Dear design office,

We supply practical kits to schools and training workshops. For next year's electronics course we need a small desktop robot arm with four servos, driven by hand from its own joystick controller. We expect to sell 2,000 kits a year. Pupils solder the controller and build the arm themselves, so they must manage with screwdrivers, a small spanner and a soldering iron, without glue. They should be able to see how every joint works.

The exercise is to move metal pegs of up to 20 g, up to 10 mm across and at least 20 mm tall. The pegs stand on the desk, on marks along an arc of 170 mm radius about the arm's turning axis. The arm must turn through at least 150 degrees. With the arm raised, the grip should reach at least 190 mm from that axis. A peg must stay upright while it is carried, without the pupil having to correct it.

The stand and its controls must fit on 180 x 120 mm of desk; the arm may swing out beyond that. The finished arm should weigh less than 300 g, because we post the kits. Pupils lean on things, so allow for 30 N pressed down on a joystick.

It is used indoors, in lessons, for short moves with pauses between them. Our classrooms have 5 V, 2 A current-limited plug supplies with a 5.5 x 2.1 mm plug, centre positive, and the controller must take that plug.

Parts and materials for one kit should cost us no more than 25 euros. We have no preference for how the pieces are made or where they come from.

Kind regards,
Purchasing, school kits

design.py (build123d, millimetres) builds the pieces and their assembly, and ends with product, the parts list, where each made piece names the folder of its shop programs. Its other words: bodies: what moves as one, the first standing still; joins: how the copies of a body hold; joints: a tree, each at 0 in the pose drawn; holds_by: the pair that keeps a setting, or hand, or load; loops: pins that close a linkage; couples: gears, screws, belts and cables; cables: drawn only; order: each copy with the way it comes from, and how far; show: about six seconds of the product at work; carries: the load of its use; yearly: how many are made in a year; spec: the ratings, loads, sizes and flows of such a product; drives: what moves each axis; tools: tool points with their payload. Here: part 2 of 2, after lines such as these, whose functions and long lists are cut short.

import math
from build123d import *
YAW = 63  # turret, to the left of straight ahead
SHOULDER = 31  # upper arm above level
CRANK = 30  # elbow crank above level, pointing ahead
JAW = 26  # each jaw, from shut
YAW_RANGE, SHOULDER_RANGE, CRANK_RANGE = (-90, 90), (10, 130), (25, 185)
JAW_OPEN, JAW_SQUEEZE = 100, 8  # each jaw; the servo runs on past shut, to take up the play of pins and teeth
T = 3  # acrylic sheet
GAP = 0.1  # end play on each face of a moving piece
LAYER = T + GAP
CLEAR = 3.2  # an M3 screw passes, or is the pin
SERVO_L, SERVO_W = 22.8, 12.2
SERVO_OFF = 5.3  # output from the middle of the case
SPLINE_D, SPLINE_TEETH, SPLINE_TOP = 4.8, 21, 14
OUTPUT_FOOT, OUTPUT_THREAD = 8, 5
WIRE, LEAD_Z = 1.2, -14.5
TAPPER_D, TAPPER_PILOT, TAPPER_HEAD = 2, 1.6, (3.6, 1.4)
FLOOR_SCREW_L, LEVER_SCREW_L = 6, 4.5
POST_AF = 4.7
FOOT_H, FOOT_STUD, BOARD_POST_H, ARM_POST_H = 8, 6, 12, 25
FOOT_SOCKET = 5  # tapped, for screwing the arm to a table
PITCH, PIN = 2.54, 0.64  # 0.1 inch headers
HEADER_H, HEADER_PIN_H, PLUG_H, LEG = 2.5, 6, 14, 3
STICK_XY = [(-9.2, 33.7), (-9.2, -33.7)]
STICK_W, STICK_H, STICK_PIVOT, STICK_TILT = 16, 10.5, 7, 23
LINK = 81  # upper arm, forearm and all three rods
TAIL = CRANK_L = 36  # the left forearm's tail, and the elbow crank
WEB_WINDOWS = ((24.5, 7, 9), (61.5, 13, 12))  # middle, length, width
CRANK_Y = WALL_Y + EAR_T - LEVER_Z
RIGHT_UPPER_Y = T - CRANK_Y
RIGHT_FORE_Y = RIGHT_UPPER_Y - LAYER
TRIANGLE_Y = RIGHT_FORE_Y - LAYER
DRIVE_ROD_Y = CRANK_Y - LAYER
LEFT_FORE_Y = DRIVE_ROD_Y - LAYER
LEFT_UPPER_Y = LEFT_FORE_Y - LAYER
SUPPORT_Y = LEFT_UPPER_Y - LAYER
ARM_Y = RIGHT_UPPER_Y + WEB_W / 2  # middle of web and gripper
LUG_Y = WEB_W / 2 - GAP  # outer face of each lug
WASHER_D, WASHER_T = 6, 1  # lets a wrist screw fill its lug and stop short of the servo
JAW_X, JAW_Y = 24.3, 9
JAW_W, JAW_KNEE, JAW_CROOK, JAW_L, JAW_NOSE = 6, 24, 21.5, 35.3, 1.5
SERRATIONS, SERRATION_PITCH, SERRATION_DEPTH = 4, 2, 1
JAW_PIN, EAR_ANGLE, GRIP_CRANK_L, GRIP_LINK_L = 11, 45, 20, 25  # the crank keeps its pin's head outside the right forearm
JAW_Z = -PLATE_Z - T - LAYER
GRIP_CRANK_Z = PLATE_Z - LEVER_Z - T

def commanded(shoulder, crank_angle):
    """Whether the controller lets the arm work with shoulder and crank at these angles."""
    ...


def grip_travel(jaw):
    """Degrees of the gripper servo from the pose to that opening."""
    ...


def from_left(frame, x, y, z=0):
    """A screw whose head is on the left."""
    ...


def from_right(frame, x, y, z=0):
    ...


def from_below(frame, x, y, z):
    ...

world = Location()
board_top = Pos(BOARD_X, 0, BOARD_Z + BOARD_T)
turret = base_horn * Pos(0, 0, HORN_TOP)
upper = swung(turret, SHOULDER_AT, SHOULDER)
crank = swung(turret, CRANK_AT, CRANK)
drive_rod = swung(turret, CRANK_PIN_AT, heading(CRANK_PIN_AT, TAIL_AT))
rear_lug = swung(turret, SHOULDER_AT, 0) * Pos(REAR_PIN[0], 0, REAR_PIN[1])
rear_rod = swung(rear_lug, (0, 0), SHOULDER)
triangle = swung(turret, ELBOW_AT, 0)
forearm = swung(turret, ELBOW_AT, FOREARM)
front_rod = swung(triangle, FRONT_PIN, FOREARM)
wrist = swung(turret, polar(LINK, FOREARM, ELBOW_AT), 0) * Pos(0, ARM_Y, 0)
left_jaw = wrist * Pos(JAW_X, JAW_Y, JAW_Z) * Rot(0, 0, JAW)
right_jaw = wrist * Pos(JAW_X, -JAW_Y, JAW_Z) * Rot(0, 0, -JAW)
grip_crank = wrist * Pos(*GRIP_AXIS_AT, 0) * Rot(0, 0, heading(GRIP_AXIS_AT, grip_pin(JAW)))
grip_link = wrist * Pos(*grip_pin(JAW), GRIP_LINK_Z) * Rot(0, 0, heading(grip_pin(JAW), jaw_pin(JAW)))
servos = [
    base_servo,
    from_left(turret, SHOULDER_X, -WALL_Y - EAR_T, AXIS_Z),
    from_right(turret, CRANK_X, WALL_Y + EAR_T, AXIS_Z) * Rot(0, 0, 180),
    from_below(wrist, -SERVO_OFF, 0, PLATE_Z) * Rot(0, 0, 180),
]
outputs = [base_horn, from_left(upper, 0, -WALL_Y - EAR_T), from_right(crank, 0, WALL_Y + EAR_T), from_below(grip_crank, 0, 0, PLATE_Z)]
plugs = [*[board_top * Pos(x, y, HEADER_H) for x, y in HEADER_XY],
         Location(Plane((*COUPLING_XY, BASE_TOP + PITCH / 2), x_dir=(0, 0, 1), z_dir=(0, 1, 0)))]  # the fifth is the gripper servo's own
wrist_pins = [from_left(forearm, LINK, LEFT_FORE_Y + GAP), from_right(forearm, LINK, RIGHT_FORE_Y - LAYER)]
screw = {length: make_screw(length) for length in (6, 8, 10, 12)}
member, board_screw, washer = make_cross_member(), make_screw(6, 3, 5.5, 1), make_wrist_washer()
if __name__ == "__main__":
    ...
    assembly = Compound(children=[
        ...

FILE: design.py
        from_right(front_rod, LINK, RIGHT_UPPER_Y - LAYER) * screw[6],  # Pivot screw 6-1
        right_jaw * Pos(0, 0, 2 * LAYER) * screw[6],  # Pivot screw 6-2
        from_below(grip_link, GRIP_LINK_L, 0, -GAP) * screw[6],  # Pivot screw 6-3
        from_left(crank, CRANK_L, CRANK_Y + GAP) * screw[6],  # Pivot screw 6-4
        from_left(forearm, -TAIL, DRIVE_ROD_Y + GAP) * screw[6],  # Pivot screw 6-5
        from_left(rear_rod, LINK, RIGHT_FORE_Y + GAP) * screw[6],  # Pivot screw 6-6
        grip_link * Pos(0, 0, LAYER) * screw[6],  # Pivot screw 6-7
        from_right(upper, 0, SUPPORT_Y - LAYER) * screw[8],  # Pivot screw 8-1
        left_jaw * Pos(0, 0, 2 * LAYER) * screw[8],  # Pivot screw 8-2
        from_left(upper, LINK, LEFT_FORE_Y + GAP) * screw[10],  # Pivot screw 10-1
        from_right(upper, LINK, TRIANGLE_Y - LAYER) * screw[12],  # Pivot screw 12-1
        from_left(rear_lug, 0, RIGHT_FORE_Y + GAP) * screw[12],  # Pivot screw 12-2
        from_left(front_rod, 0, RIGHT_UPPER_Y + GAP) * screw[12],  # Pivot screw 12-3
        *[place * washer for place in wrist_pins],  # Wrist washer
        *[place * Pos(0, 0, WASHER_T) * screw[10] for place in wrist_pins],  # Wrist screw
    ])


# ================================================================ product
def point(frame, x=0, y=0, z=0):
    return [round(v, 6) for v in (frame * Pos(x, y, z)).position]


def way(frame, x=0, y=0, z=0):
    return [round(v, 9) for v in (frame * Pos(x, y, z)).position - frame.position]


def copies(name, *numbers):
    return [f"{name}-{n}" for n in numbers]


def thread(male, z0, z1, d=3, pitch=0.5):
    return {"male": male, "d": d, "pitch": pitch, "from": [0, 0, z0], "to": [0, 0, z1]}


def forming_screw(length):
    """An ordinary M3 screw, threaded to its flat end, that forms its own thread in a pilot hole and is held from turning by it."""
    return {"bought": f"pan head machine screw M3 x {length}, cross recess, plain end", "material": "steel", "finish": "nickel",
            "grams": round(0.35 + 0.045 * length, 2), "threads": [thread(True, 0, -length, pitch=-0.5)]}


def tapping_screw(length, end, grams):
    return {"bought": f"tapping screw {TAPPER_D} x {length}, pan head, cross recess, {end}", "material": "steel", "finish": "nickel",
            "grams": grams, "threads": [thread(True, 0, -length, TAPPER_D, -0.8)]}


def standoff(height, grams):
    return {"bought": f"hexagon standoff M3 x {height}, female-female, {POST_AF} across flats, brass", "material": "brass", "finish": "brass",
            "grams": grams, "threads": [thread(False, 0, height / 2), thread(False, height, height / 2)]}


def hinge(name, on, moves, at, axis, **more):
    return {"name": name, "type": "hinge", "on": on, "moves": moves, "at": at, "axis": axis, **more}


def put(*names, along, travel):
    return {"put": list(names), "from": along, "travel": travel}


def group(name, first, *steps):
    return {"group": name, "steps": [{"put": [first]}, *steps]}


def stance(yaw, shoulder, crank_angle, jaw, seconds):
    assert commanded(shoulder, crank_angle) or (shoulder, crank_angle) == (SHOULDER, CRANK), "outside the controller's limits"
    move = {"base": yaw - YAW, "shoulder": shoulder - SHOULDER, "elbow": crank_angle - CRANK, "grip": round(grip_travel(jaw), 2)}
    return {"move": move, "seconds": seconds}


def servo_pair(n):
    return [f"Servo case-{n}", f"Servo output-{n}"]


def clamp_servo(n):
    """A servo goes into its window from behind, which takes its torque; the collar's screws stop as soon as it seats on the ears."""
    behind = way(servos[n - 1], z=-1)
    return [put(*servo_pair(n), along=behind, travel=20), put(f"Collar-{n}", along=behind, travel=22),
            put(*copies("Collar screw", 2 * n - 1, 2 * n), along=behind, travel=20)]


def lever_with_horn(name, lever, n, *more):
    return group(name, lever, put(f"Single horn-{n - 1}", along=way(outputs[n - 1], z=1), travel=8),
                 put(f"Lever screw-{n - 1}", along=way(outputs[n - 1], z=-1), travel=8), *more)


def via(body, frame, *spots):
    return [(body, Vector(point(frame, *spot))) for spot in spots]


def flat_lead(body, start, end, *stations, apart=WIRE):
    """The three cores of a flat lead: out of start along its x, by way of the stations, into the back of the plug at end."""
    stations = [*via(body, start, (0, 0, 0)), *stations, *via("base", end, (0, 0, PLUG_H))]
    spots = [spot for _, spot in stations]
    runs = [(b - a).normalized() for a, b in zip(spots, spots[1:])]
    headings = [Vector(way(start, x=1)), *[(a + b).normalized() for a, b in zip(runs, runs[1:])], Vector(way(end, z=-1))]
    sides = [Vector(way(start, y=1))]
    for ahead in headings[1:]:
        sides.append((sides[-1] - ahead * sides[-1].dot(ahead)).normalized())
    twist = sides[-1].get_signed_angle(Vector(way(end, y=1)), headings[-1])  # spread along the lead, so that it meets its plug square
    sides = [side.rotate(Axis((0, 0, 0), ahead), twist * k / len(runs)) for k, (side, ahead) in enumerate(zip(sides, headings))]
    spread = [apart, *[WIRE] * (len(runs) - 1), PITCH]  # the cores fan out to the plug's contacts
    listed = lambda vector: [round(v, 3) for v in vector]
    return [{"d": WIRE, "finish": f"{colour} plastic",
             "through": [[on, listed(spot + side * core * gap), listed(ahead)] for (on, spot), side, gap, ahead in zip(stations, sides, spread, headings)]}
            for core, colour in CORES.items()]


def servo_lead(n, body, plug, *stations):
    return flat_lead(body, servos[n - 1] * Pos(SERVO_L / 2 - SERVO_OFF, 0, LEAD_Z), plugs[plug - 1], *stations)


ACRYLIC = ["Base plate", "Servo plate", "Collar", "Turret floor", "Left wall", "Right wall", "Cross member", "Support", "Left upper bar",
           "Right upper bar", "Web", "Elbow crank", "Drive rod", "Levelling rod", "Left forearm", "Right forearm", "Triangle", "Spacer",
           "Gripper plate", "Jaw carrier", "Left lug", "Right lug", "Left jaw", "Right jaw", "Gripper crank", "Gripper link"]
SERVO = "hobby servo micro 9 g SG90, plastic gears, 5 V, 0.7 A, 0.18 N m, 300 mm lead"
STICK = "thumb joystick, two 10k potentiometers, spring-centred, with cap"
CHIP = "microcontroller STC15W408AS, DIP-28, 5 V, programmed"
SOLDERED = ["Chip socket-1", *copies("Resistor", 1, 2, 3, 4), "Capacitor-1", *copies("Lamp", 1, 2, 3, 4), *copies("Servo header", 1, 2, 3, 4), "Power jack-1"]
ABOVE, BELOW = [0, 0, 1], [0, 0, -1]
LEFT, RIGHT, AHEAD, BEHIND = way(turret, y=1), way(turret, y=-1), way(turret, x=1), way(turret, x=-1)
CORES = {1: "#f58a14", 0: "#d41c10", -1: "#4a1c10"}  # orange signal, red plus, brown minus

product = {
    "name": "Acrylic four-servo arm kit with joystick controller",
    "yearly": 2000,
    "pieces": {
        **{name: {"folder": name.lower().replace(" ", "_"), "material": "acrylic", "finish": "clear"} for name in ACRYLIC},
        "Board": {"folder": "board", "material": "FR4", "finish": "#0b5a9c plastic"},  # the finish is solder mask
        # The servo's case is translucent, and its horn screw taps a plain hole; horns, screw, lead and plug come with it
        "Servo case": {"bought": SERVO, "material": "PC", "finish": "#141f9c plastic", "grams": 8.7},
        "Servo output": {"bought": SERVO, "material": "acetal (POM)", "finish": "white plastic", "grams": 0.3,
                         "threads": [thread(False, SPLINE_TOP, SPLINE_TOP - OUTPUT_THREAD, 2, 0.4)]},
        "Single horn": {"bought": "servo horn, single arm, 21-tooth spline", "material": "acetal (POM)", "finish": "white plastic", "grams": 0.3},
        "Double horn": {"bought": "servo horn, double arm, 21-tooth spline", "material": "acetal (POM)", "finish": "white plastic", "grams": 0.4},
        "Thumb stick": {"bought": STICK, "material": "PA6", "finish": "black plastic", "grams": 5},
        "Thumb cap": {"bought": STICK, "material": "ABS", "finish": "#202024 plastic", "grams": 2.5},
        "Servo header": {"bought": "pin header connector, 3 contacts, 2.54 mm pitch, straight, 3 A", "material": "PBT", "finish": "black plastic", "grams": 0.2},
        "Servo plug": {"bought": "servo plug, 3 contacts, 2.54 mm pitch, 3 A", "material": "PA6", "finish": "black plastic", "grams": 0.4},
        "Extension socket": {"bought": "servo extension lead, 150 mm, its connector with 3 pins, 2.54 mm pitch, 3 A", "material": "PA6",
                             "finish": "black plastic", "grams": 0.5},
        "Lamp": {"bought": "LED 5 mm, red, diffused, 20 mA", "material": "epoxy", "finish": "#d80c0c plastic", "grams": 0.25},
        "Resistor": {"bought": "resistor 330 ohm, 0.25 W, carbon film, axial", "material": "epoxy", "finish": "#d8b98a plastic", "grams": 0.2},
        "Capacitor": {"bought": "electrolytic capacitor 470 uF, 16 V, radial, 8 x 12, 3.5 mm pitch", "material": "aluminium",
                      "finish": "#202024 plastic", "grams": 1.1},
        "Power jack": {"bought": "DC power jack DC-005, 5.5 x 2.1, 3 A", "material": "PBT", "finish": "black plastic", "grams": 1.3},
        "Chip socket": {"bought": "IC socket DIP-28, 0.3 inch", "material": "PBT", "finish": "black plastic", "grams": 1.1},
        "Chip": {"bought": CHIP, "material": "epoxy", "finish": "#202024 plastic", "grams": 1.5},
        "Chip legs": {"bought": CHIP, "material": "copper", "finish": "tin", "grams": 0.6},
        "Arm standoff": standoff(ARM_POST_H, 2.9),
        "Board standoff": standoff(BOARD_POST_H, 1.4),
        "Foot": {"bought": f"male-female hexagon standoff M3 x {FOOT_H} + {FOOT_STUD}, {POST_AF} across flats, nickel-plated", "material": "brass",
                 "finish": "nickel", "grams": 1.3, "threads": [thread(True, FOOT_H, FOOT_H + FOOT_STUD), thread(False, 0, FOOT_SOCKET)]},
        "Foot nut": {"bought": "ISO4032 M3", "finish": "nickel"},
        "Frame nut": {"bought": "ISO4032 M3", "finish": "nickel"},
        "Base screw": {"bought": "ISO7045 M3x8", "finish": "nickel"},
        "Plate screw": {"bought": "ISO7045 M3x8", "finish": "nickel"},
        "Frame screw": {"bought": "ISO7045 M3x10", "finish": "nickel"},
        "Horn screw": {"bought": "ISO7045 M2x5", "finish": "nickel"},
        "Turret screw": {"bought": "ISO7045 M2x8", "finish": "nickel"},
        "Board screw": {"bought": "wafer head screw M3 x 6, cross recess", "material": "steel", "finish": "nickel", "grams": 0.42,
                        "threads": [thread(True, 0, -6)]},
        "Floor screw": tapping_screw(FLOOR_SCREW_L, "pointed", 0.18),
        "Lever screw": tapping_screw(LEVER_SCREW_L, "blunt end", 0.16),
        "Collar screw": forming_screw(10),
        "Gripper screw": forming_screw(8),
        **{f"Pivot screw {length}": forming_screw(length) for length in (6, 8, 10, 12)},
        "Wrist screw": forming_screw(10),
        "Wrist washer": {"bought": f"nylon washer M3, {CLEAR} x {WASHER_D} x {WASHER_T}", "material": "PA6", "finish": "white plastic", "grams": 0.02},
    },
    "bodies": {
        "base": ["Base plate-1"],
        "turret": ["Servo output-1", "Double horn-1", "Turret screw-1", *copies("Floor screw", 1, 2), "Turret floor-1", "Left wall-1", "Right wall-1",
                   *copies("Cross member", 1, 2), "Support-1", *copies("Frame screw", 1, 2, 3, 4), *copies("Frame nut", 1, 2, 3, 4),
                   *copies("Servo case", 2, 3), *copies("Collar", 2, 3), *copies("Collar screw", 3, 4, 5, 6), "Spacer-1", "Pivot screw 12-2"],
        "upper arm": ["Servo output-2", "Single horn-1", "Horn screw-1", "Lever screw-1", "Left upper bar-1", "Right upper bar-1", "Web-1",
                      *copies("Frame screw", 5, 6), *copies("Frame nut", 5, 6), "Pivot screw 8-1", "Pivot screw 10-1", "Pivot screw 12-1"],
        "crank": ["Servo output-3", "Single horn-2", "Horn screw-2", "Lever screw-2", "Elbow crank-1"],
        "drive rod": ["Drive rod-1", "Pivot screw 6-4"],
        "forearm": ["Left forearm-1", "Pivot screw 6-5"],
        "right forearm": ["Right forearm-1"],
        "rear rod": ["Levelling rod-1"],
        "triangle": ["Triangle-1", "Spacer-2", "Pivot screw 6-6", "Pivot screw 12-3"],
        "front rod": ["Levelling rod-2"],
        "gripper": ["Gripper plate-1", "Jaw carrier-1", "Left lug-1", "Right lug-1", "Servo case-4", *copies("Gripper screw", 1, 2, 3, 4),
                    "Pivot screw 6-1", *copies("Wrist screw", 1, 2), *copies("Wrist washer", 1, 2)],
        "gripper crank": ["Servo output-4", "Single horn-3", "Horn screw-3", "Lever screw-3", "Gripper crank-1", "Pivot screw 6-7"],
        "gripper link": ["Gripper link-1"],
        "right jaw": ["Right jaw-1", *copies("Pivot screw 6", 2, 3)],
        "left jaw": ["Left jaw-1", "Pivot screw 8-2"],
        "right stick": ["Thumb cap-1"],
        "left stick": ["Thumb cap-2"],
    },
    "joins": [
        *[[name, "Board-1", "solder"] for name in SOLDERED + copies("Thumb stick", 1, 2)],
        # chip and plugs are held by sprung contacts, and pull out by hand
        ["Chip legs-1", "Chip socket-1", "press"],
        *[[f"Servo plug-{n}", f"Servo header-{n}", "press"] for n in (1, 2, 3, 4)],
        ["Servo plug-5", "Extension socket-1", "press"],
        *[[name, "Base plate-1", "rests"] for name in ("Servo plug-5", "Extension socket-1")],
    ],
    "joints": [
        hinge("base", "base", "turret", point(turret), ABOVE, range=[a - YAW for a in YAW_RANGE]),
        # Shoulder and elbow crank form a five-bar, and each range is all that its servo is ever sent through. Of the pairs, the controller takes
        # only those that commanded() allows, which all lie behind the dead centre of crank and drive rod: there, raising the crank's angle
        # always raises the forearm. As drawn the arm is parked, its forearm hanging at that dead centre; it leaves it unloaded, moving 2 degrees.
        hinge("shoulder", "turret", "upper arm", point(upper, y=ARM_Y), RIGHT, range=[a - SHOULDER for a in SHOULDER_RANGE], after={"elbow": 57 - CRANK}),
        hinge("elbow", "turret", "crank", point(crank, y=CRANK_Y), RIGHT, range=[a - CRANK for a in CRANK_RANGE], after={"shoulder": 89 - SHOULDER}),
        hinge("crank pin", "crank", "drive rod", point(drive_rod, y=DRIVE_ROD_Y), RIGHT),
        hinge("forearm pin", "upper arm", "forearm", point(forearm, y=LEFT_UPPER_Y), RIGHT),
        hinge("right forearm pin", "upper arm", "right forearm", point(forearm, y=RIGHT_FORE_Y), RIGHT),
        hinge("triangle pin", "upper arm", "triangle", point(triangle, y=TRIANGLE_Y), RIGHT),
        hinge("rear rod pin", "turret", "rear rod", point(rear_rod, y=RIGHT_FORE_Y), RIGHT),
        hinge("front rod pin", "triangle", "front rod", point(front_rod, y=RIGHT_UPPER_Y), RIGHT),
        hinge("wrist", "forearm", "gripper", point(forearm, LINK, LEFT_FORE_Y), RIGHT),
        # Shut, the link stands well off the jaw's ear, and the jaws get half of the servo's torque.
        hinge("grip", "gripper", "gripper crank", point(grip_crank, z=GRIP_CRANK_Z), BELOW, range=[round(grip_travel(a), 1) for a in (-JAW_SQUEEZE, JAW_OPEN)]),
        hinge("link pin", "gripper crank", "gripper link", point(grip_link), ABOVE),
        hinge("right jaw", "gripper", "right jaw", point(right_jaw, z=T), ABOVE),
        hinge("left jaw", "gripper", "left jaw", point(left_jaw, z=T), ABOVE),
        # each stick is a two-axis gimbal that a spring inside it centres, and does not turn
        *[{"name": name, "type": "ball", "on": "base", "moves": name, "at": point(board_top, *STICK_XY[n - 1], STICK_PIVOT), "axis": ABOVE,
           "range": [-STICK_TILT, STICK_TILT], "holds_by": [f"Thumb cap-{n}", f"Thumb stick-{n}"]} for n, name in ((1, "right stick"), (2, "left stick"))],
    ],
    "loops": [
        {"between": ["drive rod", "forearm"], "at": point(forearm, -TAIL, LEFT_FORE_Y), "axis": RIGHT},
        {"between": ["rear rod", "triangle"], "at": point(rear_rod, LINK, TRIANGLE_Y), "axis": RIGHT},
        {"between": ["front rod", "gripper"], "at": point(front_rod, LINK, RIGHT_UPPER_Y), "axis": RIGHT},
        {"between": ["right forearm", "gripper"], "at": point(forearm, LINK, RIGHT_FORE_Y), "axis": RIGHT},
        {"between": ["gripper link", "right jaw"], "at": point(grip_link, GRIP_LINK_L, 0, LAYER), "axis": ABOVE},
    ],
    "couples": [{"follows": "left jaw", "drive": "right jaw", "ratio": -1, "between": ["Left jaw-1", "Right jaw-1"]}],
    # Peak is the stall torque. Rated is two thirds of it, for the seconds that a move takes, and speed is what is then left of 600 degrees
    # a second; for minutes on end a servo holds a third of stall. Weight and payload ask 0.08 N m of the shoulder and 0.07 of the elbow at most.
    # The controller ramps every move, to 150 degrees a second at most: with 20 g at full reach to the side, 0.02 N m keeps the far feet down.
    "drives": [{"joint": name, "by": servo_pair(n), "rated": 0.12, "peak": 0.18, "speed": 200, "brake": False}
               for n, name in enumerate(("base", "shoulder", "elbow", "grip"), 1)],
    "tools": [{"on": "Jaw carrier-1", "at": point(wrist, JAW_X + JAW_L - SERRATIONS * SERRATION_PITCH / 2, 0, JAW_Z + T / 2), "payload_kg": 0.02}],
    # The servos' leads are 300 long, and the gripper's goes on by an extension of 150, whose plug is the one on J4. They lie free: the stations
    # on the base only show where their loops hang, and pay out as the turret turns. Slack beyond those loops is not drawn
    "cables": [
        *servo_lead(1, "base", 1, *via("base", world, (45, -19, 14), (50, -22, 20), (52, -21, 31), (56, -11, 41), (64, 5, 51), (64, 12, 50))),
        *servo_lead(2, "turret", 2, *via("turret", turret, (42, -50, 36), (48, -52, 48), (40, -50, 66), (-1, -42, 72)),
                    *via("base", world, (30, 40, 65), (31, 39, 49), (38, 33, 25), (40, 21, 22), (40, 12, 29), (52, 10, 48))),
        *servo_lead(3, "turret", 3, *via("base", world, (55, 17, 62), (52, 17, 44), (54, -11, 35), (52, -18, 27), (48, -18, 17), (40, -3, 18),
                                         (45, 12, 28), (54, 6, 47))),
        *servo_lead(4, "gripper", 5, *via("gripper", wrist, (-18, 0, 17)), *via("forearm", forearm, (48, ARM_Y, -13)),
                    *via("upper arm", upper, (WEB_WINDOWS[1][0] - 3, ARM_Y, 0), (52, ARM_Y, 15)),  # through the web's outer window
                    *via("base", world, (20, 17, 115), (28, 53, 43), (37, 47, 19))),
        *flat_lead("base", plugs[4] * Pos(0, 0, -PLUG_H) * Rot(0, 90, 0), plugs[3],
                   *via("base", world, (44, -6, 13), (50, -15, 19), (54, 4, 53)), apart=PITCH),
    ],
    # Each servo is centred before its horn goes on, and its lead is threaded through collar, plate or web first
    # Turret, arm and gripper are built lying on the bench, so that no screw is driven against a servo's gears, and go on the base last.
    # A pivot screw is run down until it just seats, and turned back by 140 degrees: that gives its end play, however thick the sheet.
    "order": [
        {"put": ["Base plate-1"]},
        put(*copies("Foot", 1, 2, 3, 4), along=BELOW, travel=10),
        put(*copies("Foot nut", 1, 2), *copies("Board standoff", 3, 4), along=ABOVE, travel=8),
        put(*copies("Base screw", 1, 2, 3, 4, 5, 6), along=BELOW, travel=12),
        put(*copies("Arm standoff", 1, 2, 3, 4), *copies("Board standoff", 1, 2), along=ABOVE, travel=10),
        group("base drive", "Servo plate-1", *clamp_servo(1)),
        put("@base drive", along=ABOVE, travel=30),
        put(*copies("Plate screw", 1, 2, 3, 4), along=ABOVE, travel=12),
        lever_with_horn("gripper lever", "Gripper crank-1", 4),
        group("gripper", "Gripper plate-1",
              {"put": ["Right lug-1"], "path": [way(wrist, y=LUG_Y - T / 2), [0, 0, -30]]},  # up through the middle of the window, then into its notch
              put("Left lug-1", along=BELOW, travel=8),
              put(*servo_pair(4), along=BELOW, travel=25),
              put("Jaw carrier-1", along=BELOW, travel=15),
              put(*copies("Gripper screw", 1, 2, 3, 4), along=ABOVE, travel=30),
              put("Right jaw-1", along=BELOW, travel=8), put("Pivot screw 6-2", along=ABOVE, travel=10),
              put("Left jaw-1", along=BELOW, travel=8), put("Pivot screw 8-2", along=ABOVE, travel=10),
              put("Gripper link-1", along=BELOW, travel=8), put("Pivot screw 6-3", along=BELOW, travel=8),
              put("@gripper lever", along=BELOW, travel=8), put("Horn screw-3", along=BELOW, travel=8),
              put("Pivot screw 6-7", along=ABOVE, travel=8)),
        group("support", "Support-1", put("Left upper bar-1", along=LEFT, travel=8), put("Pivot screw 8-1", along=RIGHT, travel=10)),
        group("front member", "Cross member-1", put(*copies("Frame nut", 1, 3), along=AHEAD, travel=8)),
        group("rear member", "Cross member-2", put(*copies("Frame nut", 2, 4), along=BEHIND, travel=8)),
        group("web", "Web-1", put(*copies("Frame nut", 5, 6), along=way(upper, z=1), travel=8)),
        lever_with_horn("shoulder lever", "Right upper bar-1", 2),
        group("right side", "Right wall-1", *clamp_servo(2), put("@shoulder lever", along=LEFT, travel=8), put("Horn screw-1", along=LEFT, travel=8),
              put("Spacer-1", along=LEFT, travel=8), put("Levelling rod-1", along=LEFT, travel=8), put("Pivot screw 12-2", along=LEFT, travel=14)),
        # the elbow's two screws go through their loose pieces first, and are the pins that locate them
        group("right elbow", "Triangle-1", put("Spacer-2", along=LEFT, travel=8), put("Levelling rod-2", along=LEFT, travel=8),
              put("Pivot screw 12-3", along=LEFT, travel=14), put("Pivot screw 12-1", along=RIGHT, travel=14),
              put("Right forearm-1", along=LEFT, travel=12)),
        group("left elbow", "Left forearm-1", put("Pivot screw 10-1", along=LEFT, travel=12)),
        lever_with_horn("elbow lever", "Elbow crank-1", 3, put("Drive rod-1", along=RIGHT, travel=8), put("Pivot screw 6-4", along=LEFT, travel=8)),
        group("left side", "Left wall-1", *clamp_servo(3), put("@elbow lever", along=RIGHT, travel=8), put("Horn screw-2", along=RIGHT, travel=8)),
        group("arm", "Turret floor-1",
              put("Double horn-1", along=BELOW, travel=8), put(*copies("Floor screw", 1, 2), along=BELOW, travel=8),
              put("@support", along=ABOVE, travel=10),
              put("@front member", along=AHEAD, travel=10), put("@rear member", along=BEHIND, travel=10),
              put("@web", along=RIGHT, travel=10), put("Frame screw-6", along=LEFT, travel=12),
              put("@right side", along=RIGHT, travel=30), put(*copies("Frame screw", 1, 2, 5), along=RIGHT, travel=12),
              put("@right elbow", along=RIGHT, travel=14), put("Pivot screw 6-6", along=LEFT, travel=8),
              put("@left elbow", along=LEFT, travel=12),
              put("@left side", along=LEFT, travel=30), put(*copies("Frame screw", 3, 4), "Pivot screw 6-5", along=LEFT, travel=12),
              put("@gripper", along=way(forearm, x=1), travel=35),
              put("Wrist washer-1", along=LEFT, travel=8), put("Wrist screw-1", along=LEFT, travel=12),
              put("Wrist washer-2", along=RIGHT, travel=8), put("Wrist screw-2", "Pivot screw 6-1", along=RIGHT, travel=12)),
        put("@arm", along=ABOVE, travel=15),
        put("Turret screw-1", along=ABOVE, travel=50),
        group("controller", "Board-1", put(*SOLDERED, along=ABOVE, travel=8),
              put("Thumb stick-1", "Thumb cap-1", along=ABOVE, travel=8), put("Thumb stick-2", "Thumb cap-2", along=ABOVE, travel=8),
              put("Chip-1", "Chip legs-1", along=ABOVE, travel=8)),
        put("@controller", along=ABOVE, travel=20),
        put(*copies("Board screw", 1, 2, 3, 4), along=ABOVE, travel=10),
        group("extension", "Extension socket-1", put("Servo plug-5", along=way(plugs[4], z=1), travel=10)),
        put("@extension", along=ABOVE, travel=10),
        put(*copies("Servo plug", 1, 2, 3, 4), along=ABOVE, travel=10),
    ],
    "show": [
        stance(YAW, SHOULDER, 56, 55, 0.4), stance(YAW, 24, 52, 55, 0.3), stance(YAW, 24, 52, 8, 0.4), stance(YAW, 75, 135, 8, 1.0),
        stance(-45, 85, 155, 8, 1.2), stance(-45, 22, 58, 8, 1.2), stance(-45, 22, 58, 55, 0.4), stance(YAW, SHOULDER, 60, JAW, 1.3),
        stance(YAW, SHOULDER, CRANK, JAW, 0.4),
    ],
    "carries": [{"on": ["Left jaw-1", "Right jaw-1"], "newtons": 0.2}],
    "spec": {
        "grams": 260,
        "volts": 5,
        "work": [{"drive": "grip", "by": "motor", "out": "left jaw", "travel": JAW_OPEN, "newtons": 26, "rated": 120}],  # N mm of both jaws, to hold 20 g
        "loads": [{"on": "Thumb stick-2", "newtons": 30, "way": BELOW}],  # a thumb leaning on a stick
    },
}
